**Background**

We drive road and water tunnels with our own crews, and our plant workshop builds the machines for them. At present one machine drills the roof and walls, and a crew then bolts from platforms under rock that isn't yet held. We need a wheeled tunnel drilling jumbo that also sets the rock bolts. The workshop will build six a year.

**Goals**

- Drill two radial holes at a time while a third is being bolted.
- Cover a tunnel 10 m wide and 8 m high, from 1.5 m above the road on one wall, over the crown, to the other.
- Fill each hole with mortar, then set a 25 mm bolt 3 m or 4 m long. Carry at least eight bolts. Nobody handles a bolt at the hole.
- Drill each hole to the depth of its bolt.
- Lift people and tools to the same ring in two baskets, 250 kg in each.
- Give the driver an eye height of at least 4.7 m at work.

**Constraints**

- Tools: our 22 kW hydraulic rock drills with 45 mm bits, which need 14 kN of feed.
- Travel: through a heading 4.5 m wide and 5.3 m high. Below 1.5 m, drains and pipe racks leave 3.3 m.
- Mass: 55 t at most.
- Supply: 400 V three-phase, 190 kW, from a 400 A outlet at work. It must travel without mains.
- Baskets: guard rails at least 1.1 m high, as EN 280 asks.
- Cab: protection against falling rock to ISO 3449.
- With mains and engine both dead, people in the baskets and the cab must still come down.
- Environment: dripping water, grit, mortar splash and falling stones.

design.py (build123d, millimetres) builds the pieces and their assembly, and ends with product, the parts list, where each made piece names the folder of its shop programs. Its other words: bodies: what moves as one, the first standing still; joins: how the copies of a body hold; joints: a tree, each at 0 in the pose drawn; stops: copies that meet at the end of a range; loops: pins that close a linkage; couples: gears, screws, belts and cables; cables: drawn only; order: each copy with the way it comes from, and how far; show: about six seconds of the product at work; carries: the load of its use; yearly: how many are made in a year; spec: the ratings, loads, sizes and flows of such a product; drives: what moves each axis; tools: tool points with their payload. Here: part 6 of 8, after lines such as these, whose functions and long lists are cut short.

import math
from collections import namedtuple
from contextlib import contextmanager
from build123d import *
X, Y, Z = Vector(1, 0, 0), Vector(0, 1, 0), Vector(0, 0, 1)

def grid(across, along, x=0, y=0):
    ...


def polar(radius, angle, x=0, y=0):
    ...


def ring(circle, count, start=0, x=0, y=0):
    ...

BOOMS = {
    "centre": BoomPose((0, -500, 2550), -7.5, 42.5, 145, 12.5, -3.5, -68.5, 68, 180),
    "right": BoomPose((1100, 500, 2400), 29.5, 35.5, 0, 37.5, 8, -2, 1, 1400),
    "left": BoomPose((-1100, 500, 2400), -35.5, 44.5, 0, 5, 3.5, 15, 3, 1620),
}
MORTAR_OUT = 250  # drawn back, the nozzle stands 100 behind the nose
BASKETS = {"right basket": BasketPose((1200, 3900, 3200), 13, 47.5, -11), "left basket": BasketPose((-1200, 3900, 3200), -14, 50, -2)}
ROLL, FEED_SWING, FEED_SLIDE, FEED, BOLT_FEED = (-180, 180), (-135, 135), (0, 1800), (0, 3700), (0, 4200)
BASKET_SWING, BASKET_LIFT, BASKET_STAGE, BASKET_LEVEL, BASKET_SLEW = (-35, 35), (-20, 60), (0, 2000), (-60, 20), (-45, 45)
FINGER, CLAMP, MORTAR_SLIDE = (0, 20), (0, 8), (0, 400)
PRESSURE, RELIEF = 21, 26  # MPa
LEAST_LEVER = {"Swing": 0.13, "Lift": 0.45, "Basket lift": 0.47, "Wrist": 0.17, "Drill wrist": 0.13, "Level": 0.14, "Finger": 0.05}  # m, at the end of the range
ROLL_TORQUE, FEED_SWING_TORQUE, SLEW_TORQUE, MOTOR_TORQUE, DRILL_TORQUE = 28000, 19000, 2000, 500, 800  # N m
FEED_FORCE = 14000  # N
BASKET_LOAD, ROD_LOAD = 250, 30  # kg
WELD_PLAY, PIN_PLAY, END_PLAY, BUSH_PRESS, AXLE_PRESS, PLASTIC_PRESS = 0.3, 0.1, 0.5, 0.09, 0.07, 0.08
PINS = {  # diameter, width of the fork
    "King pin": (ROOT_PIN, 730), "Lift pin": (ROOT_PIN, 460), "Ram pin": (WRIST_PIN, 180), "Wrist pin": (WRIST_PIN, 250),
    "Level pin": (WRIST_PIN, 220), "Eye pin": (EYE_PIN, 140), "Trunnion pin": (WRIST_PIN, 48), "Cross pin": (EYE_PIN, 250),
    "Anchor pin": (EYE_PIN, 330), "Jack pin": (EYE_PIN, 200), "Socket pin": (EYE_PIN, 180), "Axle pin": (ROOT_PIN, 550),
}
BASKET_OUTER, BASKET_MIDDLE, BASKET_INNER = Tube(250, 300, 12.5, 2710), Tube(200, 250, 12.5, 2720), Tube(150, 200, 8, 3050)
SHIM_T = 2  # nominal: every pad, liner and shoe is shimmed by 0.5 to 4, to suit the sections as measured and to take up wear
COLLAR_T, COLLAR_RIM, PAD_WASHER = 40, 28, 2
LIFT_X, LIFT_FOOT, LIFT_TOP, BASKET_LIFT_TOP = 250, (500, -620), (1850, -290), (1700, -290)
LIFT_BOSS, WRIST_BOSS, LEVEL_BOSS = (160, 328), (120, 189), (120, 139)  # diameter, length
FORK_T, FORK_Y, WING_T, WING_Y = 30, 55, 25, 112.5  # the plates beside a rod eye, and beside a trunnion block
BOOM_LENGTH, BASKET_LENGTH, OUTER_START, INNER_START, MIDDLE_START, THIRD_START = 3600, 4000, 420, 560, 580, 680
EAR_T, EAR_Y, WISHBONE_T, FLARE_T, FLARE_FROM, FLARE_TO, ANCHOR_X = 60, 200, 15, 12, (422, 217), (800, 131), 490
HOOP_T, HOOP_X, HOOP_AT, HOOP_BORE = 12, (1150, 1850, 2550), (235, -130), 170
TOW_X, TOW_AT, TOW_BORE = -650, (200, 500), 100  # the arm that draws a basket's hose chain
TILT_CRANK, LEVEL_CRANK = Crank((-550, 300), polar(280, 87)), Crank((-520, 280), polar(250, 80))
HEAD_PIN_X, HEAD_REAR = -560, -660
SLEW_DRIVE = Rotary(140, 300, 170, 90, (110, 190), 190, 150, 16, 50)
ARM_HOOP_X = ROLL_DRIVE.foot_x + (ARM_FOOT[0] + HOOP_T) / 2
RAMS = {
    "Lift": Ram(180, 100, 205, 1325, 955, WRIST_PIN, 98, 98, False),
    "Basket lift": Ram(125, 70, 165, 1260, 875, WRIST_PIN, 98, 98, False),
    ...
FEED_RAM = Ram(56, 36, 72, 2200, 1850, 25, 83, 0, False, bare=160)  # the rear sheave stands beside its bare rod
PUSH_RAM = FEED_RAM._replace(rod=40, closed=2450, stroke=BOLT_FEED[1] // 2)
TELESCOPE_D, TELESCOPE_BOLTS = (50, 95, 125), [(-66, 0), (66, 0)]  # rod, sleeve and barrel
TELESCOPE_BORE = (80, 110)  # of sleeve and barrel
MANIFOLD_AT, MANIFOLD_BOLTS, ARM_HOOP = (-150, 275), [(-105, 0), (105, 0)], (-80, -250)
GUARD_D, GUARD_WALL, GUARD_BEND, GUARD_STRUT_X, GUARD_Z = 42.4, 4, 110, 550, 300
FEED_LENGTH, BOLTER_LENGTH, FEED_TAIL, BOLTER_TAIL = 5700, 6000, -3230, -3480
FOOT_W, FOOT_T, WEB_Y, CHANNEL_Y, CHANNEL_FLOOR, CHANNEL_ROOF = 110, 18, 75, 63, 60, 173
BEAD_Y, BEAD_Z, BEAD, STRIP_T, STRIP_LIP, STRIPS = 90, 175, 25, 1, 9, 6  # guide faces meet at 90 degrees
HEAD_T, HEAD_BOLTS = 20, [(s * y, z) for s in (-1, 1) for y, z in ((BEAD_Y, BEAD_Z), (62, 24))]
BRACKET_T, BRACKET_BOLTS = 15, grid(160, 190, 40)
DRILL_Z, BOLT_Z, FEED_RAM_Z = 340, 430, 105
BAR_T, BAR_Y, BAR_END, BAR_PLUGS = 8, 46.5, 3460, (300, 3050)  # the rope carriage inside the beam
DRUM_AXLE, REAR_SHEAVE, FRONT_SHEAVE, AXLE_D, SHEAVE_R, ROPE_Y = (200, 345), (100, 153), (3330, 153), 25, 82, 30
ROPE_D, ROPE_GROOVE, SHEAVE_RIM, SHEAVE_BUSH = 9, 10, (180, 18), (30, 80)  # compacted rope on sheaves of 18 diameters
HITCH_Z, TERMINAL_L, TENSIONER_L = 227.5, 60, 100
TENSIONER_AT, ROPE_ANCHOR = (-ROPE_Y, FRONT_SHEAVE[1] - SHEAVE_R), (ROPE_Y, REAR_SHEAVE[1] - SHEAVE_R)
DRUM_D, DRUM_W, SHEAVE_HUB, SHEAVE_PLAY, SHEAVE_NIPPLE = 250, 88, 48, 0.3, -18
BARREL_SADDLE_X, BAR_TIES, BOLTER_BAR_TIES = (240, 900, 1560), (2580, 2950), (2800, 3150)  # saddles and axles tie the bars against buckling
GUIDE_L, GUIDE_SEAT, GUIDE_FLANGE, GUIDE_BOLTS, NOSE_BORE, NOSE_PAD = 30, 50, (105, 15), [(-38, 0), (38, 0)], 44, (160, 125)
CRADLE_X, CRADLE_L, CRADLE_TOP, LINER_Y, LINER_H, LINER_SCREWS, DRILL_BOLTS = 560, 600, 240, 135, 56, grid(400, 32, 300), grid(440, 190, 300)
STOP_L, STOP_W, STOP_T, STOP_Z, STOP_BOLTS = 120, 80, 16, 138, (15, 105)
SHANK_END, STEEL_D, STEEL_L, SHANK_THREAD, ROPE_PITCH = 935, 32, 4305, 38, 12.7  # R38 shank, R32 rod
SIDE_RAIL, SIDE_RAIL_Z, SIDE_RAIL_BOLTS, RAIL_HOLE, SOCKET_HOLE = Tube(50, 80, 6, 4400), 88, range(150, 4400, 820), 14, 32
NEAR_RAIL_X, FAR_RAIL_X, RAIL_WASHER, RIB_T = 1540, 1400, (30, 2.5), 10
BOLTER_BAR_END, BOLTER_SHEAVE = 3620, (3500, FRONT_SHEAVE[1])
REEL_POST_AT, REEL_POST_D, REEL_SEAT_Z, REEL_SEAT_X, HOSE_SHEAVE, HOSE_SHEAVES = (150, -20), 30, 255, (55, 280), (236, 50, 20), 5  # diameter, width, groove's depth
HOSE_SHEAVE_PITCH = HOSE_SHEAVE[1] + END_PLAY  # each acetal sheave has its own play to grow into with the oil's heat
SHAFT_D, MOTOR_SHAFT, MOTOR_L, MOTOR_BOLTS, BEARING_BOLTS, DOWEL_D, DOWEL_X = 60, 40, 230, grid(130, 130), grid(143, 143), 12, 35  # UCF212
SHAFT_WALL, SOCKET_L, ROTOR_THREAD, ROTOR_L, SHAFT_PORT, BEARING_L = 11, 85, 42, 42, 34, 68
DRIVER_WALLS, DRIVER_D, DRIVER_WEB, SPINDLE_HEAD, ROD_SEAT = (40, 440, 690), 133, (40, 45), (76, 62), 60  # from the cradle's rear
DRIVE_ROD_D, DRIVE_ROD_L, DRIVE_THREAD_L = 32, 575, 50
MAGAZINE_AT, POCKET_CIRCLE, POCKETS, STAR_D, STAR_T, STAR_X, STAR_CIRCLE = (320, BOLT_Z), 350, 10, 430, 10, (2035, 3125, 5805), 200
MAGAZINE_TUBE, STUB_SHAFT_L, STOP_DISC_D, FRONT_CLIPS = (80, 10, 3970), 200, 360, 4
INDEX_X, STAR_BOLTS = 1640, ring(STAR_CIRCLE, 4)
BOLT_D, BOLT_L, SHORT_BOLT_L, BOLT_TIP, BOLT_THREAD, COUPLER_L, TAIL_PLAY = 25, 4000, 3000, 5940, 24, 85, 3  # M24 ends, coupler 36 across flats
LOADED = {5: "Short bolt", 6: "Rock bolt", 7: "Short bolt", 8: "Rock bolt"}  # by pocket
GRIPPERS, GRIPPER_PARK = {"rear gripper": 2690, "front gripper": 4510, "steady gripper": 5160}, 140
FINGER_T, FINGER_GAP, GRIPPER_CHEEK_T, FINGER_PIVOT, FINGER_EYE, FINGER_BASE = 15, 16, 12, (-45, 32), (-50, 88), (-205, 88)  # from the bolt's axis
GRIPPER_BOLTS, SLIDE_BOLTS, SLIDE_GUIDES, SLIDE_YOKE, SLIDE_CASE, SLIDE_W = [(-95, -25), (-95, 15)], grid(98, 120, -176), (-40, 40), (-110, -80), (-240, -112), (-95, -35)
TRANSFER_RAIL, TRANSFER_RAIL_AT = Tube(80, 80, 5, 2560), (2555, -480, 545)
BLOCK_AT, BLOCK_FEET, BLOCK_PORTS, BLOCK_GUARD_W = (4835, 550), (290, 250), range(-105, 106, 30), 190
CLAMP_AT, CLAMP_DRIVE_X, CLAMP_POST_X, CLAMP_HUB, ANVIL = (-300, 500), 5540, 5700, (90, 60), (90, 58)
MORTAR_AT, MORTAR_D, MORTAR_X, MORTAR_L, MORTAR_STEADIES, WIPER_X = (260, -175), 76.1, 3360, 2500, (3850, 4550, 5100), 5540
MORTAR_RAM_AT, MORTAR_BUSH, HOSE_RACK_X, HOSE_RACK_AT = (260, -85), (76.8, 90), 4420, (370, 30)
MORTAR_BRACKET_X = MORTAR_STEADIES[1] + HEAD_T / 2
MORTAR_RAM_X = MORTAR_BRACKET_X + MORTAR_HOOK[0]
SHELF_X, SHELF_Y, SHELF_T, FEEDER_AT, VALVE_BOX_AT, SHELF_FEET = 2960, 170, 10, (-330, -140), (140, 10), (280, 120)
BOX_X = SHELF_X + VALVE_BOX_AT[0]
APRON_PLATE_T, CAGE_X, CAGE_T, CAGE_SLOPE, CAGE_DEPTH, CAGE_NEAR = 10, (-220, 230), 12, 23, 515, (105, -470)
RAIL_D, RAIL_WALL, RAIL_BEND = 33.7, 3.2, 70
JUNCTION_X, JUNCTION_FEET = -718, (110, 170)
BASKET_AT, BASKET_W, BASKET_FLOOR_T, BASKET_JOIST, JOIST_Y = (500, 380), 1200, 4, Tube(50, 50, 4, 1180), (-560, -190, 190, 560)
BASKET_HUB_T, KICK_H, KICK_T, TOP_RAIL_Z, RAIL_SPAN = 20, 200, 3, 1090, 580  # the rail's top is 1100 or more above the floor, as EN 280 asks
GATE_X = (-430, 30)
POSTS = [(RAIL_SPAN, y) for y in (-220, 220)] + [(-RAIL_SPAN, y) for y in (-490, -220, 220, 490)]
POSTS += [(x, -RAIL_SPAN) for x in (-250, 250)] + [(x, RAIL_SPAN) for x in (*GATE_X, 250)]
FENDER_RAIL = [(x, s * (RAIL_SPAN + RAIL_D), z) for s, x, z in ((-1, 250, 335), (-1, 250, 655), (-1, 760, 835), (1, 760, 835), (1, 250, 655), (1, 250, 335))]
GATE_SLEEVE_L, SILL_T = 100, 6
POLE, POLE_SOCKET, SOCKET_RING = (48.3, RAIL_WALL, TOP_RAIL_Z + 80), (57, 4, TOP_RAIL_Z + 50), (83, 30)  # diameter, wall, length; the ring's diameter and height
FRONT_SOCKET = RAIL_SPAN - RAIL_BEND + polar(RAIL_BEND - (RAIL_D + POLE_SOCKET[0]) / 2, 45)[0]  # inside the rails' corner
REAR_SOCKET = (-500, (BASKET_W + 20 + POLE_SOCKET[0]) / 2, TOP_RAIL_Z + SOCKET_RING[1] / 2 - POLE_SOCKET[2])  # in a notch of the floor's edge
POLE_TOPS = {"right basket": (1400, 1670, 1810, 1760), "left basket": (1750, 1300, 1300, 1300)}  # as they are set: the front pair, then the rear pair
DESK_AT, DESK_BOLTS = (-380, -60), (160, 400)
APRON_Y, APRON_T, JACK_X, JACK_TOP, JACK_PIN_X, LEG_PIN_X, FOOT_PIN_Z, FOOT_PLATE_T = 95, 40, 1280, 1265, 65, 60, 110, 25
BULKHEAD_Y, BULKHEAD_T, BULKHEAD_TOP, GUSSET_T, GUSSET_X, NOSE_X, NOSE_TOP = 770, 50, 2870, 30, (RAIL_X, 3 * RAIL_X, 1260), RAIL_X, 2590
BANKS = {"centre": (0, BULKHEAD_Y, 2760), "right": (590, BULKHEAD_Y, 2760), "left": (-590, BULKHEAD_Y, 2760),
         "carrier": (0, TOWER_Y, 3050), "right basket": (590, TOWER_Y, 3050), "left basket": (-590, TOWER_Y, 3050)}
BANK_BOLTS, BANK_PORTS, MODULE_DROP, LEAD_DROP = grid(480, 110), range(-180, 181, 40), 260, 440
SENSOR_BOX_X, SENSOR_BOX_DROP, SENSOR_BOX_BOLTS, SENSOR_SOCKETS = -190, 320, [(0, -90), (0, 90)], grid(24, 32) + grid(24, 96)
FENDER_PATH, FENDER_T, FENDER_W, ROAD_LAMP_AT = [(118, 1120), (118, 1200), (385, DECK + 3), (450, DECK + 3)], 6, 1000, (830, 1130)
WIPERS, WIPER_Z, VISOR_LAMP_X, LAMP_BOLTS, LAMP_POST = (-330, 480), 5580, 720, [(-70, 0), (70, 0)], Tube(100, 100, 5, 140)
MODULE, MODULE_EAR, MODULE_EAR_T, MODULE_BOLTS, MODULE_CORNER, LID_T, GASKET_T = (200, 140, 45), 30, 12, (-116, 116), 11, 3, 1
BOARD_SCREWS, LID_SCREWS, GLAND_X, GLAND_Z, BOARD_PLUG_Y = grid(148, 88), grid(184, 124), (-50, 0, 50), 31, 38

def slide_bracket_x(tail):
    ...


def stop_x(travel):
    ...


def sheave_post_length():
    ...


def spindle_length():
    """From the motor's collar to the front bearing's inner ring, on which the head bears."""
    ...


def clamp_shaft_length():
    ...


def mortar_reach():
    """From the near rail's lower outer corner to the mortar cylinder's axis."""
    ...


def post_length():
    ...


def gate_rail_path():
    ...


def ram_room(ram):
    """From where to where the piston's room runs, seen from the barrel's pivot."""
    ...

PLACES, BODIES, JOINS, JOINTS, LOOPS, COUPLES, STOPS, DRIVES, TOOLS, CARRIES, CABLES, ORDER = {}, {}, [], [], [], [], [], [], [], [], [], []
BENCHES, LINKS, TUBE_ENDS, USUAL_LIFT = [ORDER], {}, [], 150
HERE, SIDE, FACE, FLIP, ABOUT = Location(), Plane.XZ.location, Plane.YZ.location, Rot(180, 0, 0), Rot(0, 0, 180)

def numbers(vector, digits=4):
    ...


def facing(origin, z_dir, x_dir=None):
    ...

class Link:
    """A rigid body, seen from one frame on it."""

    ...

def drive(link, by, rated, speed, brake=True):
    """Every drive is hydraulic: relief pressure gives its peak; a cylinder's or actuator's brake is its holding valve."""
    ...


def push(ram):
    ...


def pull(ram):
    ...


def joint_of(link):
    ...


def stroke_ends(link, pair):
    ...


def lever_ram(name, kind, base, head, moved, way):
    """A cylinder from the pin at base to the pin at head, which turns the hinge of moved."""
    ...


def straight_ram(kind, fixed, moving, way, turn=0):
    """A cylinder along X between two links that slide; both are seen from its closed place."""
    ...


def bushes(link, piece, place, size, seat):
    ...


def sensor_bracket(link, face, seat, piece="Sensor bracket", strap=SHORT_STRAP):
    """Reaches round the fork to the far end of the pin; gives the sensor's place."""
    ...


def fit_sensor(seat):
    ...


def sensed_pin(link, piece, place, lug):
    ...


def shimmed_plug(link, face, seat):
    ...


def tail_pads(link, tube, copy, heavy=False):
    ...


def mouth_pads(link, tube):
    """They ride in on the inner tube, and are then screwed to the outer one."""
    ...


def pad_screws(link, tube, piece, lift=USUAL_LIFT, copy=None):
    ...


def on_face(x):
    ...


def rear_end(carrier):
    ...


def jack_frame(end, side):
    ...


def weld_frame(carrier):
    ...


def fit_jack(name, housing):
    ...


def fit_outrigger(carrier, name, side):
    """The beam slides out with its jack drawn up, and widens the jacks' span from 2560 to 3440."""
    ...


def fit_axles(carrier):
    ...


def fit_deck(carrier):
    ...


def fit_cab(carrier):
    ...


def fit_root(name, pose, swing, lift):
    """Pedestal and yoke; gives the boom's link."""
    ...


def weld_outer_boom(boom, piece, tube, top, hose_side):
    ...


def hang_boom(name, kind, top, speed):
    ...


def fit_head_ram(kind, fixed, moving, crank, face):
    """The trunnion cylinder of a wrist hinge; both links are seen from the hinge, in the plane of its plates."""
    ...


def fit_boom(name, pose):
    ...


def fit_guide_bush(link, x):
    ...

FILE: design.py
def fit_carriage(carriage, feed, bolter):
    """Two bars with the feed cylinder's barrel and both rope sheaves between them."""
    bar_piece, kind, ram, front = ("Bolter bar", "Push", PUSH_RAM, BOLTER_SHEAVE) if bolter else ("Carriage bar", "Feed", FEED_RAM, FRONT_SHEAVE)
    with carriage.bench("bars", -X * FEED_LENGTH):
        bars = [carriage.put(bar_piece, Pos(0, BAR_Y, 0) * SIDE)]
        guide = None if bolter else carriage.put("Middle guide", on_face(BAR_END + HEAD_T / 2), weld=bars)
        saddles = [carriage.put("Barrel saddle", Pos(x, 0, FEED_RAM_Z) * FACE, -X, weld=bars) for x in BARREL_SADDLE_X]
        bars.append(carriage.put(bar_piece, Pos(0, -BAR_Y, 0) * SIDE, weld=saddles + [guide] * (not bolter)))
        if bolter:
            seat = carriage.put("Sheave seat", Pos(0, 0, REEL_SEAT_Z + HEAD_T / 2), weld=bars)
            carriage.put("Sheave post", facing((*REEL_POST_AT, REEL_SEAT_Z + sheave_post_length()), X, -Z), -X, weld=seat)
        pair = [feed.put(kind + " rod", Pos(0, 0, FEED_RAM_Z) * ABOUT, [-1400 * X, -400 * Z]), carriage.put(kind + " barrel", SIDE * Pos(ram.closed, FEED_RAM_Z) * ABOUT, None)]
        for x in (ram.closed, *(BOLTER_BAR_TIES if bolter else BAR_TIES)):
            carriage.put("Sheave axle", SIDE * Pos(x, FEED_RAM_Z), press=bars)
        for at, turn in ((front, HERE), (REAR_SHEAVE, Rot(0, 180, 0))):
            wheel = carriage.at(SIDE * Pos(*at) * turn)
            with wheel.bench(f"sheave at {at[0]}", 400 * Y if turn is HERE else 400 * X):
                wheel.put("Sheave bush", press=wheel.put("Sheave"))
                wheel.put("Grease nipple", facing((0, SHEAVE_HUB / 2, SHEAVE_NIPPLE), Y))
            carriage.put("Sheave axle", SIDE * Pos(*at), press=bars)
        for side, bar in zip((1, -1), bars):
            for x in BAR_PLUGS:
                shimmed_plug(carriage, facing((x, side * (BAR_Y + BAR_T / 2), (CHANNEL_FLOOR + CHANNEL_ROOF) / 2), side * Y), bar)
        if not bolter:
            fit_guide_bush(carriage, BAR_END + HEAD_T)
            carriage.put("Drum axle", SIDE * Pos(*DRUM_AXLE), press=bars)
            for turn in (HERE, FLIP):
                drum = carriage.at(SIDE * Pos(*DRUM_AXLE) * turn * Pos(0, 0, BAR_Y + BAR_T / 2 + END_PLAY))
                drum.put("Hose drum")
                drum.put("Drum washer", Pos(0, 0, DRUM_W + END_PLAY))
                drum.bolts("M12x30", Pos(0, 0, DRUM_W + END_PLAY + 3), [(0, 0)])
    stroke_ends(carriage, pair)
    return pair


def fit_feed(name, pose, feed, eye, bolter):
    kind, length, travel = ("Bolter", BOLTER_LENGTH, BOLT_FEED) if bolter else ("Feed", FEED_LENGTH, FEED)
    feed.put(kind + " beam")
    for side in (-1, 1):
        for k in range(STRIPS):
            feed.put(kind + " strip", facing(((k + 0.5) * length / STRIPS, side * BEAD_Y, BEAD_Z), X, side * Y), Z * (length + 50 - k * length / STRIPS))
    under = feed.at(Pos(slide_bracket_x(BOLTER_TAIL if bolter else FEED_TAIL), 0, -BRACKET_T / 2) * FLIP)
    with under.bench("bracket", Z):
        base = under.put("Slide bracket")
        anchor = eye.put("Slide anchor", Rot(-90, 0, 0) * on_face(HEAD_T / 2), -Y, weld=base)
        eye.pair("Slide lug", HERE, 45, -Y, weld=[base, anchor])
    under.bolts("M12x30", Pos(0, 0, BRACKET_T / 2), BRACKET_BOLTS)
    carriage = feed.slide(name + " carriage", (0, 0, FEED_RAM_Z), (0, travel[1] / 2), pose.feed / 2)
    cradle = feed.at(Pos(CRADLE_X, 0, 0)).slide(name + " feed", (0, 0, BEAD_Z), travel, pose.feed)
    pair = fit_carriage(carriage, feed, bolter)
    cradle_copy = cradle.put("Cradle")
    for turn in (HERE, FLIP):
        bead = cradle.at(Pos(0, 0, BEAD_Z) * turn)
        bead.put("Cradle liner", way=[X * (CRADLE_L + 5), 300 * Y])
        bead.put("Liner shim", facing((0, LINER_Y - SHIM_T / 2, 0), Y, X), [X * (CRADLE_L + 5), 300 * Z])
        bead.bolts("M8x40", facing((0, LINER_Y + 20, 0), Y, X), LINER_SCREWS)
    for end in (Pos(CRADLE_L, 0, 0), ABOUT):
        cradle.put("Rope terminal", end * Pos(0, -ROPE_Y, HITCH_Z), [30 * X, 300 * Z])
    COUPLES.append({"follows": carriage.name, "drive": cradle.name, "ratio": 0.5, "cable": True})
    for x, end in zip(stop_x(travel), joint_of(cradle)["range"]):
        seat = feed.at(Pos(x, WEB_Y + STOP_W / 2, STOP_Z))
        STOPS.append({"joint": cradle.name, "at": end, "between": [cradle_copy, seat.put("Cradle stop", way=Y)]})
        seat.bolts("M8x90", facing((0, STOP_W / 2, 0), Y, X), [(bolt, 0) for bolt in STOP_BOLTS])
    drive(cradle, pair, FEED_FORCE, 300)
    spindle_link = cradle.hinge(name + " rotation", (0, 0, BOLT_Z if bolter else DRILL_Z), X)
    tool = fit_driver(cradle, spindle_link) if bolter else [cradle.put("Rock drill", Pos(0, 0, CRADLE_TOP)), spindle_link.put("Shank", way=None)]
    cradle.bolts("M16x45", Pos(0, 0, CRADLE_TOP + HEAD_T), DRILL_BOLTS)
    drive(spindle_link, tool, *((MOTOR_TORQUE, 600) if bolter else (DRILL_TORQUE, 1800)), brake=bolter)
    return spindle_link


def head_bolts(feed, length):
    if length:
        feed.bolts("M12x45", on_face(length + HEAD_T), HEAD_BOLTS)
    else:
        feed.bolts("M12x45", Pos(-HEAD_T, 0, 0) * ABOUT * FACE, HEAD_BOLTS)


def fit_rear_head(feed):
    with feed.bench("rear head", -X):
        feed.put("Rear head", on_face(-HEAD_T / 2))
        feed.put("Rope tensioner", Pos(0, *TENSIONER_AT), X)
    head_bolts(feed, 0)


def fit_drill_string(feed, string):
    fit_rear_head(feed)
    front = feed.put("Front head", on_face(FEED_LENGTH + HEAD_T / 2))
    head_bolts(feed, FEED_LENGTH)
    fit_guide_bush(feed, FEED_LENGTH + HEAD_T)
    feed.put("Rope terminal", Pos(FEED_LENGTH, *ROPE_ANCHOR) * ABOUT, [30 * X, 300 * Z])
    feed.put("Nose pad", Pos(FEED_LENGTH + HEAD_T, 0, FEED_RAM_Z), X)
    for piece, x in (("Coupling", SHANK_END), ("Drill rod", SHANK_END), ("Drill bit", SHANK_END + STEEL_L)):
        string.put(piece, Pos(x, 0, 0), X)
    return front


def fit_bearing(link, place, way=X):
    link.put("Flange bearing", place, way)
    link.bolts("M16x45", place * on_face(18), BEARING_BOLTS)


def fit_driver(cradle, turning):
    """The bolt driver: a motor, and a spindle in two flange bearings, on a welded stand."""
    axis, motor_x = cradle.at(Pos(0, 0, BOLT_Z)), DRIVER_WALLS[0] + HEAD_T / 2
    head_x = motor_x + MOTOR_L + spindle_length()
    rod_x = head_x + SPINDLE_HEAD[1] - ROD_SEAT
    with cradle.bench("driver", Z):
        base = cradle.put("Driver base", Pos(0, 0, CRADLE_TOP + HEAD_T / 2))
        walls = [axis.put("Bearing wall" if k else "Motor wall", on_face(x), Y, weld=base) for k, x in enumerate(DRIVER_WALLS)]
        cradle.pair("Tie strip", Pos(sum(DRIVER_WALLS[:2]) / 2, 0, CRADLE_TOP + HEAD_T + DRIVER_WEB[0] / 2) * SIDE, DRIVER_WEB[1], weld=[base, *walls[:2]])
        axis.put("Driver barrel", Pos(DRIVER_WALLS[1] + HEAD_T / 2, 0, 0), 200 * Z, weld=walls[1:])
        pair = [axis.put("Orbit motor", Pos(motor_x, 0, 0), 200 * Z), turning.put("Orbit shaft", Pos(motor_x, 0, 0), None)]
        axis.spanner_bolts("M12x30", on_face(motor_x + 15), MOTOR_BOLTS)
        rear = Pos(DRIVER_WALLS[1] - HEAD_T / 2, 0, 0) * ABOUT
        axis.put("Flange bearing", rear, 200 * Z)
        axis.spanner_bolts("M16x45", rear * on_face(18), BEARING_BOLTS)
        fit_bearing(axis, Pos(DRIVER_WALLS[2] + HEAD_T / 2, 0, 0))
        shaft = turning.put("Driver spindle", on_face(head_x), Z * CRADLE_L)
        turning.put("Dowel", Pos(motor_x + MOTOR_L + DOWEL_X, 0, -SHAFT_D / 2), press=[shaft, pair[1]])
        tip = turning.put("Drive rod", on_face(rod_x))
        turning.put("Dowel", Pos(rod_x + ROD_SEAT / 2, 0, -SHAFT_D / 2), press=[shaft, tip])
    LINKS["bolt seat"] = turning.at(Pos(rod_x + DRIVE_ROD_L - DRIVE_THREAD_L, 0, 0))
    return pair


def rail_bolts(feed, start, side):
    wall, points = facing((start, side * (WEB_Y + SIDE_RAIL.wall), SIDE_RAIL_Z), side * Y, X), [(x, 0) for x in SIDE_RAIL_BOLTS]
    feed.bolts("M10", wall, points, "Wide washer", 2 * SIDE_RAIL.w)
    feed.bolts("M10x20", wall * Pos(0, 0, RAIL_WASHER[1]), points, lift=2 * SIDE_RAIL.w)


def fit_star(wheels, x, shaft, layers=1):
    place = wheels.at(on_face(x))
    place.put("Star wheel", way=Z * BOLT_L, weld=shaft)
    clips = [place.put("Star clip", Pos(0, 0, k * STAR_T), Z * BOLT_L) for k in range(1, layers + 1)]
    place.put("Star wheel", Pos(0, 0, (layers + 1) * STAR_T) * Rot(0, 0, 360 / POCKETS), Z * BOLT_L)
    place.bolts("M10x35" if layers == 1 else "M10x80", Pos(0, 0, (layers + 1.5) * STAR_T), STAR_BOLTS)
    return clips


def fit_magazine(feed):
    """Five pockets take 4 m bolts, and the five between them 3 m bolts, which can be joined in pairs."""
    motor = feed.at(Pos(INDEX_X, *MAGAZINE_AT))
    magazine = motor.hinge("magazine", (0, 0, 0), X)
    wheels, tails = magazine.at(Pos(-INDEX_X, 0, 0)), {"Rock bolt": BOLT_TIP - BOLT_L, "Short bolt": BOLT_TIP - SHORT_BOLT_L}
    pair = [motor.put("Orbit motor", way=[10 * X, 400 * Y]), magazine.put("Orbit shaft", way=None)]
    motor.bolts("M12x30", on_face(15), MOTOR_BOLTS, lift=MOTOR_L)
    with magazine.bench("wheels", [SOCKET_L * X, STAR_D * Z]):
        shaft = wheels.put("Magazine shaft", Pos(tails["Rock bolt"] - 2 * STAR_T, 0, 0))
        stub = magazine.put("Stub shaft", Pos(MOTOR_L, 0, 0), -X * STUB_SHAFT_L, weld=shaft)
        wheels.put("Stub shaft", Pos(BOLTER_LENGTH - STUB_SHAFT_L, 0, 0), X, weld=shaft)
        clips = []
        for turn, tail, x in zip((360 / POCKETS, 0), tails.values(), STAR_X):
            wheels.put("Stop disc", on_face(tail - TAIL_PLAY - STAR_T / 2) * Rot(0, 0, turn), Z * BOLT_L, weld=shaft)
            clips += fit_star(wheels, x, shaft)
        clips += fit_star(wheels, STAR_X[2], shaft, FRONT_CLIPS)
        for pocket, piece in LOADED.items():
            wheels.put(piece, Rot(360 * pocket / POCKETS, 0, 0) * Pos(tails[piece], POCKET_CIRCLE / 2, 0), Y, snap=clips[piece == "Short bolt":])
    magazine.put("Dowel", Pos(MOTOR_L + DOWEL_X, 0, -SHAFT_D / 2), Z * STAR_D, press=[stub, pair[1]])
    drive(magazine, pair, MOTOR_TORQUE, 40)

def fit_mortar_line(feed):
    """The guide tube runs out past the nose to fill a hole, and is drawn back behind it for bolting."""
    sliding, size = feed.slide("mortar slide", (MORTAR_STEADIES[1], *MORTAR_AT), MORTAR_SLIDE, MORTAR_OUT), RAMS["Mortar"]
    with feed.bench("mortar rail", Y):
        rail = feed.put("Side rail", Pos(NEAR_RAIL_X, WEB_Y + SIDE_RAIL.w / 2, SIDE_RAIL_Z))
        steadies = [feed.put("Mortar steady", on_face(x), X, weld=rail) for x in MORTAR_STEADIES]
        feed.put("Mortar bracket", facing((MORTAR_BRACKET_X, *MORTAR_RAM_AT), X.cross(mortar_reach()), X), weld=[rail, steadies[1]])
        feed.put("Magazine bracket", on_face(INDEX_X - HEAD_T / 2), X, weld=rail)
        feed.put("Hose rack", on_face(HOSE_RACK_X), X, weld=rail)
        spacer = feed.pair("Tie strip", Pos(SHELF_X, SHELF_Y - (SHELF_T + DRIVER_WEB[0]) / 2, SIDE_RAIL_Z), SIDE_RAIL.h / 2 - 2 * SIDE_RAIL.wall + 1, Y, weld=rail)
        feed.put("Mortar shelf", Pos(SHELF_X, SHELF_Y, 0) * SIDE, -Z, weld=spacer)
        for x, steady in zip(MORTAR_STEADIES, steadies):
            feed.put("Mortar bush", Pos(0, *MORTAR_AT) * on_face(x + HEAD_T / 2), [30 * Z, -200 * Y], press=steady)
        pair = straight_ram("Mortar", feed.at(Pos(MORTAR_RAM_X, *MORTAR_RAM_AT)), sliding.at(Pos(MORTAR_RAM_X, *MORTAR_RAM_AT)), X)
        feed.bolts("M16x65", Pos(0, *MORTAR_RAM_AT) * on_face(MORTAR_BRACKET_X) * FLIP, [(0, 0)], lift=HEAD_T + 10, then=[300 * X])
        with sliding.bench("tube", X * MORTAR_L):
            tube = sliding.put("Mortar tube", Pos(MORTAR_X, *MORTAR_AT))
            sliding.put("Mortar lug", on_face(MORTAR_RAM_X + size.closed + HEAD_T / 2), Z * size.closed, weld=tube)
        sliding.bolts("M16x45", on_face(MORTAR_RAM_X + size.closed + HEAD_T), [MORTAR_RAM_AT])
        sliding.put("Hose wiper", Pos(WIPER_X, *MORTAR_AT), X * MORTAR_L, clamp=tube)
        sliding.put("Mortar nozzle", Pos(MORTAR_X + MORTAR_L, *MORTAR_AT), X, clamp=tube)
        for piece, (x, z) in (("Hose feeder", FEEDER_AT), ("Bolter valve box", VALVE_BOX_AT)):
            seat = feed.at(facing((SHELF_X + x, SHELF_Y + SHELF_T / 2, z), Y, X))
            seat.put(piece)
            seat.bolts("M10x25", Pos(0, 0, 12), grid(*SHELF_FEET))
    rail_bolts(feed, NEAR_RAIL_X, 1)
    drive(sliding, pair, pull(size), 200)


def fit_gripper(name, feed, x):
    """It reaches across the push line into the magazine, brings a bolt back to the line, and then parks clear of the driver."""
    size, park = RAMS["Transfer"], feed.at(Pos(0, -GRIPPER_PARK, BOLT_Z) * on_face(x))
    hand = park.slide(name, (SLIDE_CASE[1], 0, sum(SLIDE_W) / 2), (0, size.stroke))
    pair = [park.put("Transfer barrel", way=[10 * Z, 500 * X]), hand.put("Transfer rod", way=None)]
    park.bolts("M10x80", Pos(0, 0, SLIDE_W[1]), SLIDE_BOLTS, then=[300 * Y])
    stroke_ends(hand, pair)
    drive(hand, pair, pull(size), 200, brake=False)
    finger = hand.hinge(name + " finger", (*FINGER_PIVOT, 0), Z, FINGER, FINGER[1]).at(Pos(-Vector(FINGER_PIVOT)))
    with hand.bench("hand", [10 * Z, 500 * X]):
        cheeks = [hand.put("Gripper cheek", Pos(0, 0, -(FINGER_GAP + GRIPPER_CHEEK_T) / 2))]
        dowels = [hand.put("Finger dowel", Pos(*at), press=cheeks) for at in (FINGER_PIVOT, FINGER_BASE)]
        hand.put("Gripper spacer")
        with finger.bench("lever", Z):
            finger.put("Gripper finger")
            pair = lever_ram(finger.name, "Finger", hand.at(Pos(*FINGER_BASE)), finger.at(Pos(*FINGER_EYE)), finger, Y)
            LINKS[finger.name + " rod"].put("Finger dowel", Pos(RAMS["Finger"].closed, 0, 0), press=pair[1])
        hand.put("Gripper cheek", Pos(0, 0, (FINGER_GAP + GRIPPER_CHEEK_T) / 2), press=dowels)
    hand.bolts("M10x80", Pos(0, 0, FINGER_GAP / 2 + GRIPPER_CHEEK_T), GRIPPER_BOLTS, then=[500 * X])
    drive(finger, pair, push(RAMS["Finger"]) * LEAST_LEVER["Finger"], 60, brake=False)


def fit_clamp(feed):
    """A rotary actuator rocks the jaw that holds a bolt's coupler at the nose."""
    flange = feed.at(Pos(CLAMP_DRIVE_X, *CLAMP_AT))
    rocker, backward = flange.hinge("bolt clamp", (0, 0, 0), X, CLAMP, CLAMP[1]), Rot(0, 180, 0)
    with rocker.bench("shaft", [4 * Z, -320 * X, 400 * Z]):
        shaft = rocker.put("Clamp shaft", Pos(HEAD_T, 0, 0))
        rocker.put("Clamp flange", on_face(HEAD_T / 2), -Z, weld=shaft)
    fit_bearing(feed, Pos(CLAMP_POST_X + HEAD_T / 2, *CLAMP_AT), 400 * X)
    pair = [flange.put("Clamp housing", backward, [10 * X, -400 * Z]), rocker.put("Slew shaft", backward, None)]
    flange.bolts("M16x45", backward * Pos(SLEW_DRIVE.foot_x, 0, SLEW_DRIVE.foot_z + HEAD_T), grid(*SLEW_DRIVE.foot_bolts))
    rocker.spanner_bolts("M16x45", on_face(HEAD_T), ring(SLEW_DRIVE.circle, 6), 90)
    hub_x = clamp_shaft_length() - CLAMP_HUB[1]
    with rocker.bench("jaw", X):
        hub_copy = rocker.put("Clamp hub", Pos(hub_x, 0, 0))
        rocker.put("Clamp jaw", on_face(clamp_shaft_length() + HEAD_T / 2), weld=hub_copy)
    for turn in (HERE, FLIP):
        rocker.put("Drive dowel", Pos(hub_x + CLAMP_HUB[1] / 2, 0, 0) * turn * Pos(0, 0, END_PLAY), press=[shaft, hub_copy])
    drive(rocker, pair, SLEW_TORQUE, 20)


def fit_transfer(feed):
    valves = feed.at(facing((BLOCK_AT[0], TRANSFER_RAIL_AT[1] + TRANSFER_RAIL.w / 2 + SHELF_T, BLOCK_AT[1]), Y, X))
    LINKS["transfer valves"] = valves
    with feed.bench("transfer rail", -USUAL_LIFT * Y):
        rail = feed.put("Side rail", Pos(FAR_RAIL_X, -WEB_Y - SIDE_RAIL.w / 2, SIDE_RAIL_Z) * FLIP)
        posts = [feed.put("Transfer post", on_face(x + SLIDE_W[0] - HEAD_T / 2), -X, weld=rail) for x in GRIPPERS.values()]
        tie = feed.put("Transfer rail", Pos(*TRANSFER_RAIL_AT), weld=posts)
        valves.put("Valve guard", Pos(0, 0, BLOCK_GUARD_W / 2) * FLIP, -Z, weld=valves.put("Valve seat", Pos(0, 0, -SHELF_T / 2), weld=tie))
        foot_x = CLAMP_DRIVE_X - SLEW_DRIVE.foot_x
        post = feed.put("Clamp post", on_face(foot_x), -X, weld=rail)
        feed.put("Slew seat", Pos(foot_x, CLAMP_AT[0], CLAMP_AT[1] - SLEW_DRIVE.foot_z - HEAD_T / 2), weld=post)
        feed.put("Bearing post", on_face(CLAMP_POST_X), -X, weld=rail)
        for name, x in GRIPPERS.items():
            fit_gripper(name, feed, x)
        fit_clamp(feed)
        valves.put("Transfer valve block")
        valves.bolts("M10x25", Pos(0, 0, 12), grid(*BLOCK_FEET))
    rail_bolts(feed, FAR_RAIL_X, -1)


def fit_bolter(feed):
    fit_rear_head(feed)
    post = LINKS["centre carriage"].at(Pos(*REEL_POST_AT, REEL_SEAT_Z))
    for k in range(HOSE_SHEAVES):
        post.put("Hose sheave", Pos(0, 0, HEAD_T + k * HOSE_SHEAVE_PITCH), Z * STAR_D)
    post.put("Drum washer", Pos(0, 0, sheave_post_length()))
    post.bolts("M12x30", Pos(0, 0, sheave_post_length() + 3), [(0, 0)])
    fit_mortar_line(feed)
    fit_transfer(feed)
    fit_magazine(feed)
    LINKS["bolt seat"].put("Rock bolt", way=[(DRIVE_THREAD_L + 5) * X, 60 * Y, 400 * Z])
    with feed.bench("nose", X):
        nose = feed.put("Bolter nose", on_face(BOLTER_LENGTH + HEAD_T / 2))
        feed.put("Clamp anvil", Pos(0, 0, BOLT_Z - NOSE_BORE / 2) * on_face(BOLTER_LENGTH - HEAD_T / 2), -Z, weld=nose)
        fit_bearing(feed, Pos(BOLTER_LENGTH, *MAGAZINE_AT) * ABOUT)
        feed.put("Rope terminal", Pos(BOLTER_LENGTH, *ROPE_ANCHOR) * ABOUT, X)
    head_bolts(feed, BOLTER_LENGTH)
    feed.put("Nose buffer", on_face(BOLTER_LENGTH + 1.5 * HEAD_T), glue=nose)
    return nose


# ---------------------------------------------------------------- Basket booms
def fit_basket_boom(name, pose):
    boom = fit_root(name, pose, BASKET_SWING, BASKET_LIFT)
    middle = boom.slide(name + " first stage", (OUTER_START + BASKET_OUTER.length, 0, 0), BASKET_STAGE)
    inner = middle.slide(name + " second stage", (MIDDLE_START + BASKET_MIDDLE.length, 0, 0), BASKET_STAGE)
    tip, plate_face = inner.at(Pos(BASKET_LENGTH, 0, 0)), BASKET_INNER.w / 2 + WING_T
    with boom.bench("boom", X):
        weld_outer_boom(boom, "Basket outer tube", BASKET_OUTER, BASKET_LIFT_TOP, 0)
        with middle.bench("tube", X * BOOM_LENGTH):
            start = middle.at(Pos(MIDDLE_START, 0, 0))
            tube = start.put("Basket middle tube")
            start.put("Middle collar", on_face(BASKET_MIDDLE.length - COLLAR_T / 2), weld=tube)
            for turn in (HERE, FLIP):
                start.put("Tail bar", turn * on_face(-HEAD_T / 2) * Pos(*TELESCOPE_BOLTS[1]), -Z, weld=tube)
            tail_pads(start, BASKET_MIDDLE, tube, heavy=True)
            with inner.bench("tube", X * BOOM_LENGTH):
                tube = inner.put("Basket inner tube", Pos(THIRD_START, 0, 0))
                plates, right = tip.pair("Basket head plate", SIDE, plate_face - WING_T / 2, weld=tube), name.startswith("right")
                tip.put("Tow arm", Pos(TOW_X, 0, 0) * (HERE if right else ABOUT) * FACE, X, weld=plates[right])
                tail_pads(inner.at(Pos(THIRD_START, 0, 0)), BASKET_INNER, tube)
                stages = [boom.put("Telescope rod", way=-X * BOOM_LENGTH), middle.put("Telescope sleeve", way=None), inner.put("Telescope barrel", way=None)]
                tip.pin("Jack pin", SIDE * Pos(HEAD_PIN_X, 0))
                mouth_pads(start, BASKET_MIDDLE)
            start.bolts("M16x45", on_face(-HEAD_T) * FLIP, TELESCOPE_BOLTS)
            pad_screws(start, BASKET_MIDDLE, "Basket middle tube")
            mouth_pads(boom.at(Pos(OUTER_START, 0, 0)), BASKET_OUTER)
        boom.pin("Anchor pin", Pos(ANCHOR_X, 0, 0))
        pad_screws(boom.at(Pos(OUTER_START, 0, 0)), BASKET_OUTER, "Basket outer tube")
    hang_boom(name, "Basket lift", BASKET_LIFT_TOP, 2.5)
    for k, link in enumerate((middle, inner)):
        stroke_ends(link, stages[k:k + 2])
        drive(link, stages[k:k + 2], PRESSURE * math.pi * TELESCOPE_BORE[k] ** 2 / 4, 200)
    level = tip.hinge(name + " level", (0, 0, 0), -Y, BASKET_LEVEL, -pose.lift)
    basket = level.hinge(name + " slew", (BASKET_AT[0], 0, BASKET_AT[1]), Z, BASKET_SLEW, pose.slew)
    to_drive = facing((0, 0, -BASKET_JOIST.h - BASKET_HUB_T), -X, -Z)
    housing = level.at(Pos(BASKET_AT[0], 0, BASKET_AT[1]) * to_drive)
    seat = housing.at(Pos(SLEW_DRIVE.foot_x, 0, SLEW_DRIVE.foot_z + HEAD_T / 2))
    with level.bench("bracket", X):
        hub_copy = level.put("Level boss", SIDE * Rot(0, 0, -90))
        cheeks = level.pair("Level cheek", SIDE, FORK_Y - (FORK_T - WING_T) / 2, weld=hub_copy)
        seat.put("Slew seat", way=-Z, weld=cheeks)
        sensor = sensor_bracket(level.at(SIDE), FORK_Y - FORK_T / 2 + WING_T, cheeks[1])
        bushes(level, "Wrist bush", SIDE * Rot(0, 0, -90), LEVEL_BOSS, hub_copy)
        fit_sensor(sensor)
        drive(basket, [housing.put("Slew housing", way=-Z), basket.put("Slew shaft", to_drive, None)], SLEW_TORQUE, 10)
        seat.bolts("M16x45", Pos(0, 0, HEAD_T / 2), grid(*SLEW_DRIVE.foot_bolts))
    sensed_pin(tip, "Level pin", SIDE * Pos(0, 0, plate_face - PINS["Level pin"][1] / 2), "Basket head plate")
    fit_head_ram("Level", tip.at(SIDE), level.at(SIDE), LEVEL_CRANK, plate_face)
    weld_basket(name, basket)


def fit_gate(name, seat, rails):
    """A drop bar on two posts: it is lifted to get in, and falls back onto the ends of the middle rail."""
    seat.joint(name + " gate", "slide", (GATE_X[1], 0, 0), Z, (0, post_length() - GATE_SLEEVE_L), 0)
    gate = Link(name + " gate", seat.frame)
    joint_of(gate)["holds_by"] = "hand"
    with gate.bench("bar", Z * TOP_RAIL_Z):
        bar = gate.put("Gate bar", Pos(GATE_X[0] + GUARD_D / 2, 0, RAIL_D))
        sleeves = [gate.put("Gate sleeve", facing((x, 0, 0), out, Z), weld=bar) for x, out in zip(GATE_X, (-X, X))]
    STOPS.append({"joint": gate.name, "at": 0, "between": [sleeves[1], rails[1]]})
    for end, x in ((1, 0), (-1, gate_rail_path()[-1][0])):
        TUBE_ENDS.append((seat.at(facing((x, 0, -RAIL_D / 2), -end * X, Y)), "Rail plug", rails[end]))
    return sleeves[1]


def fit_poles(name, seats):
    """Each stands in its socket where a clamp bolt presses it on the far wall."""
    play = (POLE_SOCKET[0] - POLE[0]) / 2 - POLE_SOCKET[1]
    for (seat, ring_z), height in zip(seats, POLE_TOPS[name]):
        top = seat.at(Pos(-play, 0, height - ring_z))
        pole = top.put("Corner pole", facing((0, 0, 0), X, -Z), -X * POLE[2])
        seat.put("Bolt M12x30", on_face(POLE[0] / 2 - play + 30), 40 * Z)
        TUBE_ENDS.append((top, "Pole plug", pole))


def weld_basket(name, basket):
    top = basket.at(Pos(0, 0, BASKET_FLOOR_T))
    with basket.bench("basket", Z):
        hub_plate = basket.put("Basket hub", Pos(0, 0, -BASKET_JOIST.h - BASKET_HUB_T / 2))
        joist = {y: Pos(-BASKET_JOIST.length / 2, y, -BASKET_JOIST.h / 2) for y in JOIST_Y}
        floor = basket.put("Basket floor", Pos(0, 0, BASKET_FLOOR_T / 2), weld=[basket.put("Basket joist", joist[y], weld=hub_plate) for y in JOIST_Y[1:3]])
        for y in JOIST_Y[::3]:
            basket.put("Basket joist", joist[y], -Z, weld=floor)
        basket.pair("Basket sill", Pos(0, 0, -BASKET_JOIST.h / 2) * FACE, (BASKET_JOIST.length + SILL_T) / 2, weld=floor)
        below, posts = {1: floor, -1: floor}, {}
        for tier in range(2):
            z, rails = tier * (post_length() + RAIL_D), {}
            for x, y in POSTS:
                posts[x, y] = top.put("Basket post", facing((x, y, z), Y, Z), X, weld=below[1 if x > 0 else -1])
            gate = fit_gate(name, top.at(Pos(0, RAIL_SPAN, z)), below) if tier else None
            for end, piece, turn in ((1, "Basket rail", HERE), (-1, "Basket rail", ABOUT) if tier else (-1, "Gate rail", HERE)):
                held = [post for (x, _), post in posts.items() if x * end > 0]
                rails[end] = top.put(piece, Pos(0, 0, z + post_length() + RAIL_D / 2) * turn, weld=[*held, *rails.values()])
            below = rails
        STOPS.append({"joint": name + " gate", "at": round(post_length() - GATE_SLEEVE_L, 2), "between": [gate, below[1]]})
        for turn in (HERE, ABOUT):
            top.put("Kick plate", Pos(0, 0, KICK_H / 2) * turn, X, weld=floor)
        fender = top.put("Fender rail", way=X, weld=[posts[FENDER_RAIL[0][0], side * RAIL_SPAN] for side in (-1, 1)])
        TUBE_ENDS.extend((top.at(facing(FENDER_RAIL[k], -Z, out)), "Rail plug", fender) for k, out in ((0, -Y), (-1, Y)))
        seats = []
        for end, (x, y, z) in ((1, (FRONT_SOCKET, FRONT_SOCKET, 0)), (-1, REAR_SOCKET)):
            for side in (-1, 1):
                ring_z = z + POLE_SOCKET[2] - SOCKET_RING[1] / 2
                socket = top.put("Pole socket", facing((x, side * y, z), side * Y, Z), X * POLE_SOCKET[2], weld=[floor] + [below[end]] * (end > 0))
                seat = top.at(facing((x, side * y, ring_z), Z, side * Y))
                seat.put("Socket ring", weld=[socket] + [below[end]] * (end < 0))
                seats.append((seat, ring_z))
        fit_poles(name, seats)
        top.put("Basket desk", Pos(*DESK_AT), Z * (TOP_RAIL_Z + USUAL_LIFT))
        top.bolts("M10x25", Pos(*DESK_AT, 12), grid(*DESK_BOLTS), lift=KICK_H + 50)
        basket.bolts("M10", Pos(*DESK_AT) * FLIP, grid(*DESK_BOLTS), "Nut", USUAL_LIFT)
    basket.bolts("M16x45", Pos(0, 0, -BASKET_JOIST.h), ring(SLEW_DRIVE.circle, 6, 90))
    TOOLS.append({"on": floor, "at": numbers(top.point(0, 0, 0)), "payload_kg": BASKET_LOAD})
    CARRIES.append({"on": [floor], "newtons": 10 * BASKET_LOAD})


def fit_machine():
    carrier = Link("carrier", HERE)
    weld_frame(carrier)
    for name, side in (("right", 1), ("left", -1)):
        fit_outrigger(carrier, "front " + name, side)
        fit_jack(f"rear {name} jack", jack_frame(rear_end(carrier), -side))
    for end in (carrier, rear_end(carrier)):
        for side in (1, -1):
            lamp = end.at(Pos(side * ROAD_LAMP_AT[0], APRON_Y - APRON_T / 2, ROAD_LAMP_AT[1]) * SIDE)
            lamp.put("Road lamp")
            for place in LAMP_BOLTS:
                lamp.put("Road lens", Pos(*place), None)
    fit_deck(carrier)
    fit_axles(carrier)
    for name, pose in BASKETS.items():
        fit_basket_boom(name, pose)
    fit_cab(carrier)
    for name, pose in BOOMS.items():
        fit_boom(name, pose)


def plug_tube_ends():
    """The plastic plugs go in last, after all welding and painting."""
    for end, piece, tube, *further in TUBE_ENDS:
        end.put(piece, way=[30 * Z, 70 * X, *further], press=tube)


# ================================================================ Hoses, ropes and cables
HOSE, MID_HOSE, SMALL_HOSE, LOOM, SIGNAL, RUBBER, WRAP = 32, 25, 16, 11.5, 10, "black rubber", "#77797c rubber"
SENSED = ((-1, SMALL_HOSE), (1, SMALL_HOSE), (0, SIGNAL))  # a drive's two hoses, and its sensor's lead between them


def on(link, *points):
    link = LINKS[link] if isinstance(link, str) else link
    return [(link.name, link.point(*point)) for point in points]


def headings(points):
    return [(after - before).normalized() for before, after in zip(points[:1] + points, points[1:] + points[-1:])]


def cable(diameter, stations, finish=RUBBER):
    ways = headings([point for _, point in stations])
    CABLES.append({"d": diameter, "finish": finish, "through": [[body, numbers(point, 1), numbers(way, 3)] for (body, point), way in zip(stations, ways)]})


def beside(stations, radius, angle, twist=0):
    """The stations of a line that keeps its place in a bundle; with twist it winds round it."""
    moved, across = [], Vector(1, 0.1, 0.2)
    for k, ((body, point), way) in enumerate(zip(stations, headings([point for _, point in stations]))):
        across = (across - way * across.dot(way)).normalized()
        u, v = polar(radius, angle + k * twist)
        moved.append((body, point + across * u + way.cross(across) * v))
    return moved


def bundle(count, diameter, stations, finish=RUBBER):
    for k in range(count):
        cable(diameter, beside(stations, 0.52 * diameter / math.sin(math.pi / count), 360 * k / count), finish)


def spiral_wrap(stations, radius, pitch=150, wire=14, finish=WRAP):
    """A wire guard or a sleeve's rib, wound on each stretch of a bundle that lies on one link."""
    points = [point for _, point in stations]
    ways = headings(points)
    for body in dict(stations):
        own = [k for k, station in enumerate(stations) if station[0] == body]
        if len(own) > 1:
            line = Edge.make_spline([points[k] for k in own], [ways[k] for k in own])
            steps = round(6 * line.length / pitch)
            cable(wire, beside([(body, line @ (k / steps)) for k in range(steps + 1)], radius, 0, 60), finish)


def ribbed_sleeve(diameter, stations, finish=WRAP):
    cable(diameter, stations, finish)
    spiral_wrap(stations, diameter / 2 - 1, 70, 8, "#3c3e41 rubber")


def bank_port(name, k):
    """The k-th port under a valve bank, and the hose's first fall from it."""
    (x, wall, z), (row, section) = BANKS[name], divmod(k, len(BANK_PORTS))
    x, y = x + BANK_PORTS[section], wall - (60, 90, 30)[row]
    if name == "centre":  # it stands on the nose, so its hoses leave to the front
        return on("carrier", (x, wall - 160, z - 5 + 28 * row), (x * 0.8 - 60, y - 330, z - 30 + 28 * row))
    return on("carrier", (x, y, z - (65 if row else 110)), (x * 0.97, y - 25, z - 300))


def board_plug(name, gland):
    """From a plug on the board of the module behind the wall, out through the gland below it."""
    x, y, z = Vector(BANKS[name]) + (GLAND_X[gland], BULKHEAD_T + GLAND_Z, -MODULE_DROP)
    return [(x, y - 4, z - BOARD_PLUG_Y), (x, y, z - MODULE[1] / 2 + 18), (x, y, z - MODULE[1] / 2), (x, y, z - MODULE[1] / 2 - 50)]


def wall_hole(name, aside):
    x, y, z = BANKS[name]
    return on("carrier", (x + aside, y + BULKHEAD_T - 4, z - LEAD_DROP), (x, y - 60, z - LEAD_DROP))


def sensor_lead(name, socket):
    """From a socket of the distributor beside the module, round through the wall's cable hole."""
    return on(name + " sensor box", (*SENSOR_SOCKETS[socket], 42), (40, 70, 110), (140, 120, 80)) + wall_hole(name, -20)


def valve_of(link, kind, side):
    """The last two stations of a hose that ends on a cylinder's holding valve."""
    ram = RAMS[kind]
    if ram.trunnion:
        x, z = ram_room(ram)[0] + 60 + 25 * side, -ram.outside / 2 - 50
        return on(link + " barrel", (x, 0, z - 70), (x, 0, z))
    x, z = 1.6 * ram.pin + 300, ram.outside / 2 + 42
    return on(link + " barrel", (x + 330, 24 * side, z + 30), (x, 24 * side, z))


def boom_trunk(name, side):
    """The bundle's middle line: down from the bank, round the root, along the boom, through the extension's loop, to the wrist."""
    y, root, lift, inner = -side, LINKS[name + " swing"], name + " lift", name + " extension"
    upright = LINKS[name + " wrist swing"].at(HERE if name == "right" else FLIP)
    if name == "centre":
        start = on("carrier", (-400, 130, 2720), (-520, -250, 2330)) + on(root, (200, -480, -560), (560, -450, -560)) + on(lift, (560, -360, -480))
        loop = on(lift, (2730, -250, -230), (2660, -290, -480), (2560, -340, -860)) + on(inner, (2460, -460, -1270), (2760, -480, -1170), (3020, -480, -610))
        wrist = on(inner, (3450, -520, -300)) + on(upright, (100, -620, -60), (420, -640, 110))
    else:
        start = on("carrier", (side * 590, 600, 2230), (side * 640, 400, 2010)) + on(root, (190, y * 500, -470), (500, y * 470, -420)) + on(lift, (680, y * 400, -420))
        if side > 0:
            loop = on(lift, (2690, -250, -330), (2660, -350, -780), (2730, -450, -1100)) + on(inner, (2880, -480, -1280), (3020, -440, -1150), (3070, -330, -650))
        else:
            loop = on(lift, (2640, 300, -330), (2440, 450, -760), (2420, 480, -1070)) + on(inner, (2630, 480, -1120), (2790, 420, -860), (2920, 330, -480))
        wrist = on(inner, (3240, y * 280, -290), (3600, y * 280, -330)) + on(name + " tilt", (60, y * 260, -390), (400, y * 210, -370))
        wrist += on(upright, (130, y * 170, -340), (720, y * 95, -265))
    return start + on(lift, *[(x, y * HOOP_AT[0], HOOP_AT[1]) for x in HOOP_X]) + loop + wrist


def root_hoses(name, y, trunk):
    """To both swing cylinders, the extension cylinder and the two angle sensors at the root; y is the side that they come from."""
    yoke = name + " swing"
    for k, s in enumerate((-1, 1)):
        for j, (label, at) in enumerate((("first", 1), ("second", -1))):
            under = on(yoke, (330, y * 430, -700 - 20 * j), (640 + 25 * s, y * 330, -830)) + on(yoke, (680 + 25 * s, 0, -850)) * (at != y)
            cable(SMALL_HOSE, bank_port(name, 20 + 2 * j + k) + beside(trunk, 85, 40 * (2 * j + k))[:2] + under + valve_of(f"{name} {label} swing", "Swing", s))
    cable(LOOM, on("carrier", *board_plug(name, 0)) + on(name + " sensor box", (105, 105, 28), (60, 70, 24), (25, 55, 22)))
    out = [sensor_lead(name, k) + on("carrier", (0, 330, 2130), (-430, 330, 2130)) * (name == "centre") for k in range(3)]
    for k, s in enumerate((-1, 1, 0)):
        over = on(yoke, (40, y * 400, 170 + 20 * s), (120, y * 60, 230 + 20 * s)) + on(name + " lift", (330, 25 * s, 60), (ANCHOR_X - 45, 25 * s, 60))
        cable(MID_HOSE if s else SIGNAL, (bank_port(name, 24 + k) if s else out[0]) + over)
        if name in BASKETS:  # the second stage has its own valve section and transducer
            over = on(yoke, (60, y * 400, 210 + 20 * s), (130, y * 60, 270 + 20 * s)) + on(name + " lift", (330, 25 * s, 90), (ANCHOR_X - 45, 25 * s, 88))
            cable(MID_HOSE if s else SIGNAL, (bank_port(name, 15 + k) if s else sensor_lead(name, 4)) + over)
    cable(SIGNAL, out[1] + on(yoke, (-50, y * 430, -700), (-20, y * 180, -825), (0, 0, -802)))
    round_root = on(yoke, (-30, y * 420, 100)) + on(yoke, (30, 0, 160), (60, 380, 130)) * (y < 0)
    cable(SIGNAL, out[2] + round_root + on(yoke, (LIFT_X - 30, 370, 20), (LIFT_X, 302, 0)))

def boom_hoses(name):
    side, hand = -1 if name == "left" else 1, 1 if name == "right" else -1
    trunk, holder, y, to_roll = boom_trunk(name, side), name + " holder", -side, None if name == "centre" else -1
    if name == "centre":
        sleeve = on(holder, (-30, -600, -470), (0, -280, -400), (0, 80, -320), (20, 270, -190), (0, 320, 60))
        end = on(holder, (110, 430, 230), (670, 470, 230)) + on("centre beam", (4300, 480, -50), (4100, 460, 70), (3500, 400, 30), (3340, 295, 10), (BOX_X + 121, 280, 10))
        tail = sleeve[:2] + on(holder, (CAGE_X[0], -200, -250), (-520, -160, -150), (JUNCTION_X, -140, -75), (JUNCTION_X, -69, -75))
        mortar_hose(beside(trunk + sleeve[:2], 66, 236))
        cable(230, trunk[9:15], "#55585c fabric")
        for x in (-85, 0, 85):  # the cover flares in three folds
            cable(170, on(holder, (15 + x / 4, 215, -250), (15 + x * 0.7, 295, -140), (x, 320, -20)), "#1f4fb5 fabric")
        for k in range(6):  # pilot, drain and flushing lines lie in a service loop in the cage
            aside = on(holder, (-90, -200, -420 + 24 * k), (-125, 60, -370 + 26 * k), (-110, 190, -320 + 26 * k), (0, 250, -230 + 10 * k))
            cable(20, bank_port(name, (0, 9, 18, 19, 26, 26)[k]) + beside(trunk + sleeve[:1], 68, 140 + 90 * (k // 2) + 18 * (k % 2)) + aside + beside(sleeve[4:] + end, 66, 60 * k))
    else:
        sleeve = on(name + " roll", (ARM_HOOP_X - 30, side * ARM_HOOP[0], ARM_HOOP[1]), (ARM_HOOP_X + 140, side * (ARM_HOOP[0] + 50), ARM_HOOP[1]), (960, side * 220, -230))
        sleeve += on(holder, *[(x, side * out, z) for x, out, z in ((300, -170, -250), (40, 20, -290), (-260, 110, -310), (-490, 200, -240), (-480, 200, 60))])
        end = on(holder, (-390, side * 175, 250), (MANIFOLD_AT[0] - 80, side * 170, MANIFOLD_AT[1]))
        tail = sleeve + end
        ribbed_sleeve(122, sleeve[1:])
        spiral_wrap(trunk[8:], 82, 130)
    spiral_wrap(trunk[2:4], 82)
    for k in range(8):  # seven lie round the eighth
        cable(HOSE, bank_port(name, k + 1) + beside(trunk + sleeve + end, 37 * (k < 7), 360 * k / 7))
    for k, s in enumerate((-1, 1)):
        branches = (
            (6, on(name + " lift", (1250, y * 290, -330)) + on(name + " lift", (1120, -120, -560), (1000, 130, -560)) * (y < 0) + valve_of(name + " lift", "Lift", s)),
            (14, tilt_end(name, y, s)),
            (14 if name == "centre" else 16, wrist_end(name, hand, s)),
            (to_roll, roll_end(name, y, s)),
        )
        for j, (leave, branch) in enumerate(branches):
            cable(SMALL_HOSE if j else MID_HOSE, bank_port(name, 10 + 2 * j + k) + beside(trunk, 64, 90 * j + 23 * k)[:leave] + branch)
    root_hoses(name, y, trunk)
    leads = [sensor_lead(name, k) + on("carrier", (0, 330, 2150), (-430, 330, 2150)) * (name == "centre") for k in range(3, 7)]
    cable(SIGNAL, leads[0] + beside(trunk, 60, 50)[1:15] + on(name + " tilt", (-120, y * 220, -200), (-110, y * 190, -40), (-22, y * 185, 0)))
    out = 1 if name == "centre" else y
    round_wrist = [(50, -100, -300)] * (name == "centre") + [(130, out * 240, -170), (190, out * 170, 150), (300, out * 20, 200), (430, 0, 215)]
    cable(SIGNAL, leads[1] + beside(trunk, 60, 62)[1:15] + on(name + " tilt", *round_wrist) + on(name + " wrist swing", (0, 0, hand * 197)))
    cable(SIGNAL, leads[2] + beside(trunk, 60, 310)[1:to_roll] + roll_end(name, y, 0))
    cable(SIGNAL, leads[3] + beside(trunk + tail, 50, 180 / 7)[1:-1] + tail[-1:])


def roll_end(name, y, s):
    """Under the housing to the valve block beside its foot."""
    x = 240 + 25 * s
    return on(name + " roll", (x - 60, y * 40, -300), (x, -y * 145, -170), (x, -y * 150, -70))


def tilt_end(name, y, s):
    inner = name + " extension"
    if name != "centre":
        return on(inner, (3030, y * 240, -150)) + on(name + " tilt barrel", (-160 + 25 * s, 40, -y * 180), (-140 + 25 * s, 98, -y * 90), (-140 + 25 * s, 96, -y * 32))
    return on(inner, (2760, -330, -200), (2720, -280, 250), (2660 + 25 * s, -130, 490), (2580 + 25 * s, 200, 490)) + valve_of(name + " tilt", "Wrist", s)


def wrist_end(name, hand, s):
    barrel_link = name + " wrist swing barrel"
    if name != "centre":
        return on(name + " tilt", (40, 0, -270)) + on(barrel_link, *[(-140 + 25 * s, out, -hand * drop) for out, drop in ((40, 190), (105, 120), (96, 32))])
    return on(barrel_link, (-500, 180, 150), (-480 + 25 * s, 160, -180)) + valve_of(name + " wrist swing", "Wrist", s)


def ropes(name):
    """Each rope runs from the cradle round a sheave of the carriage to the beam, so the cradle goes twice the stroke."""
    beam_link, carriage, cradle, length = name + " beam", name + " carriage", name + " feed", BOLTER_LENGTH if name == "centre" else FEED_LENGTH
    runs = ((BOLTER_SHEAVE if name == "centre" else FRONT_SHEAVE, 1, CRADLE_L, (TENSIONER_L, *TENSIONER_AT)), (REAR_SHEAVE, -1, 0, (length - TERMINAL_L, *ROPE_ANCHOR)))
    for (x, z), way, hitch, anchor in runs:
        y = -way * ROPE_Y
        wrap = [(x + way * u, y, z + v) for u, v in (polar(SHEAVE_R, angle) for angle in range(90, -91, -30))]
        lead_in, lead_out = (x - way * 40, y, z + SHEAVE_R), (x - way * 40, y, z - SHEAVE_R)
        cable(ROPE_D, on(cradle, (hitch + way * TERMINAL_L, y, HITCH_Z)) + on(carriage, lead_in, *wrap, lead_out) + on(beam_link, anchor), "steel")
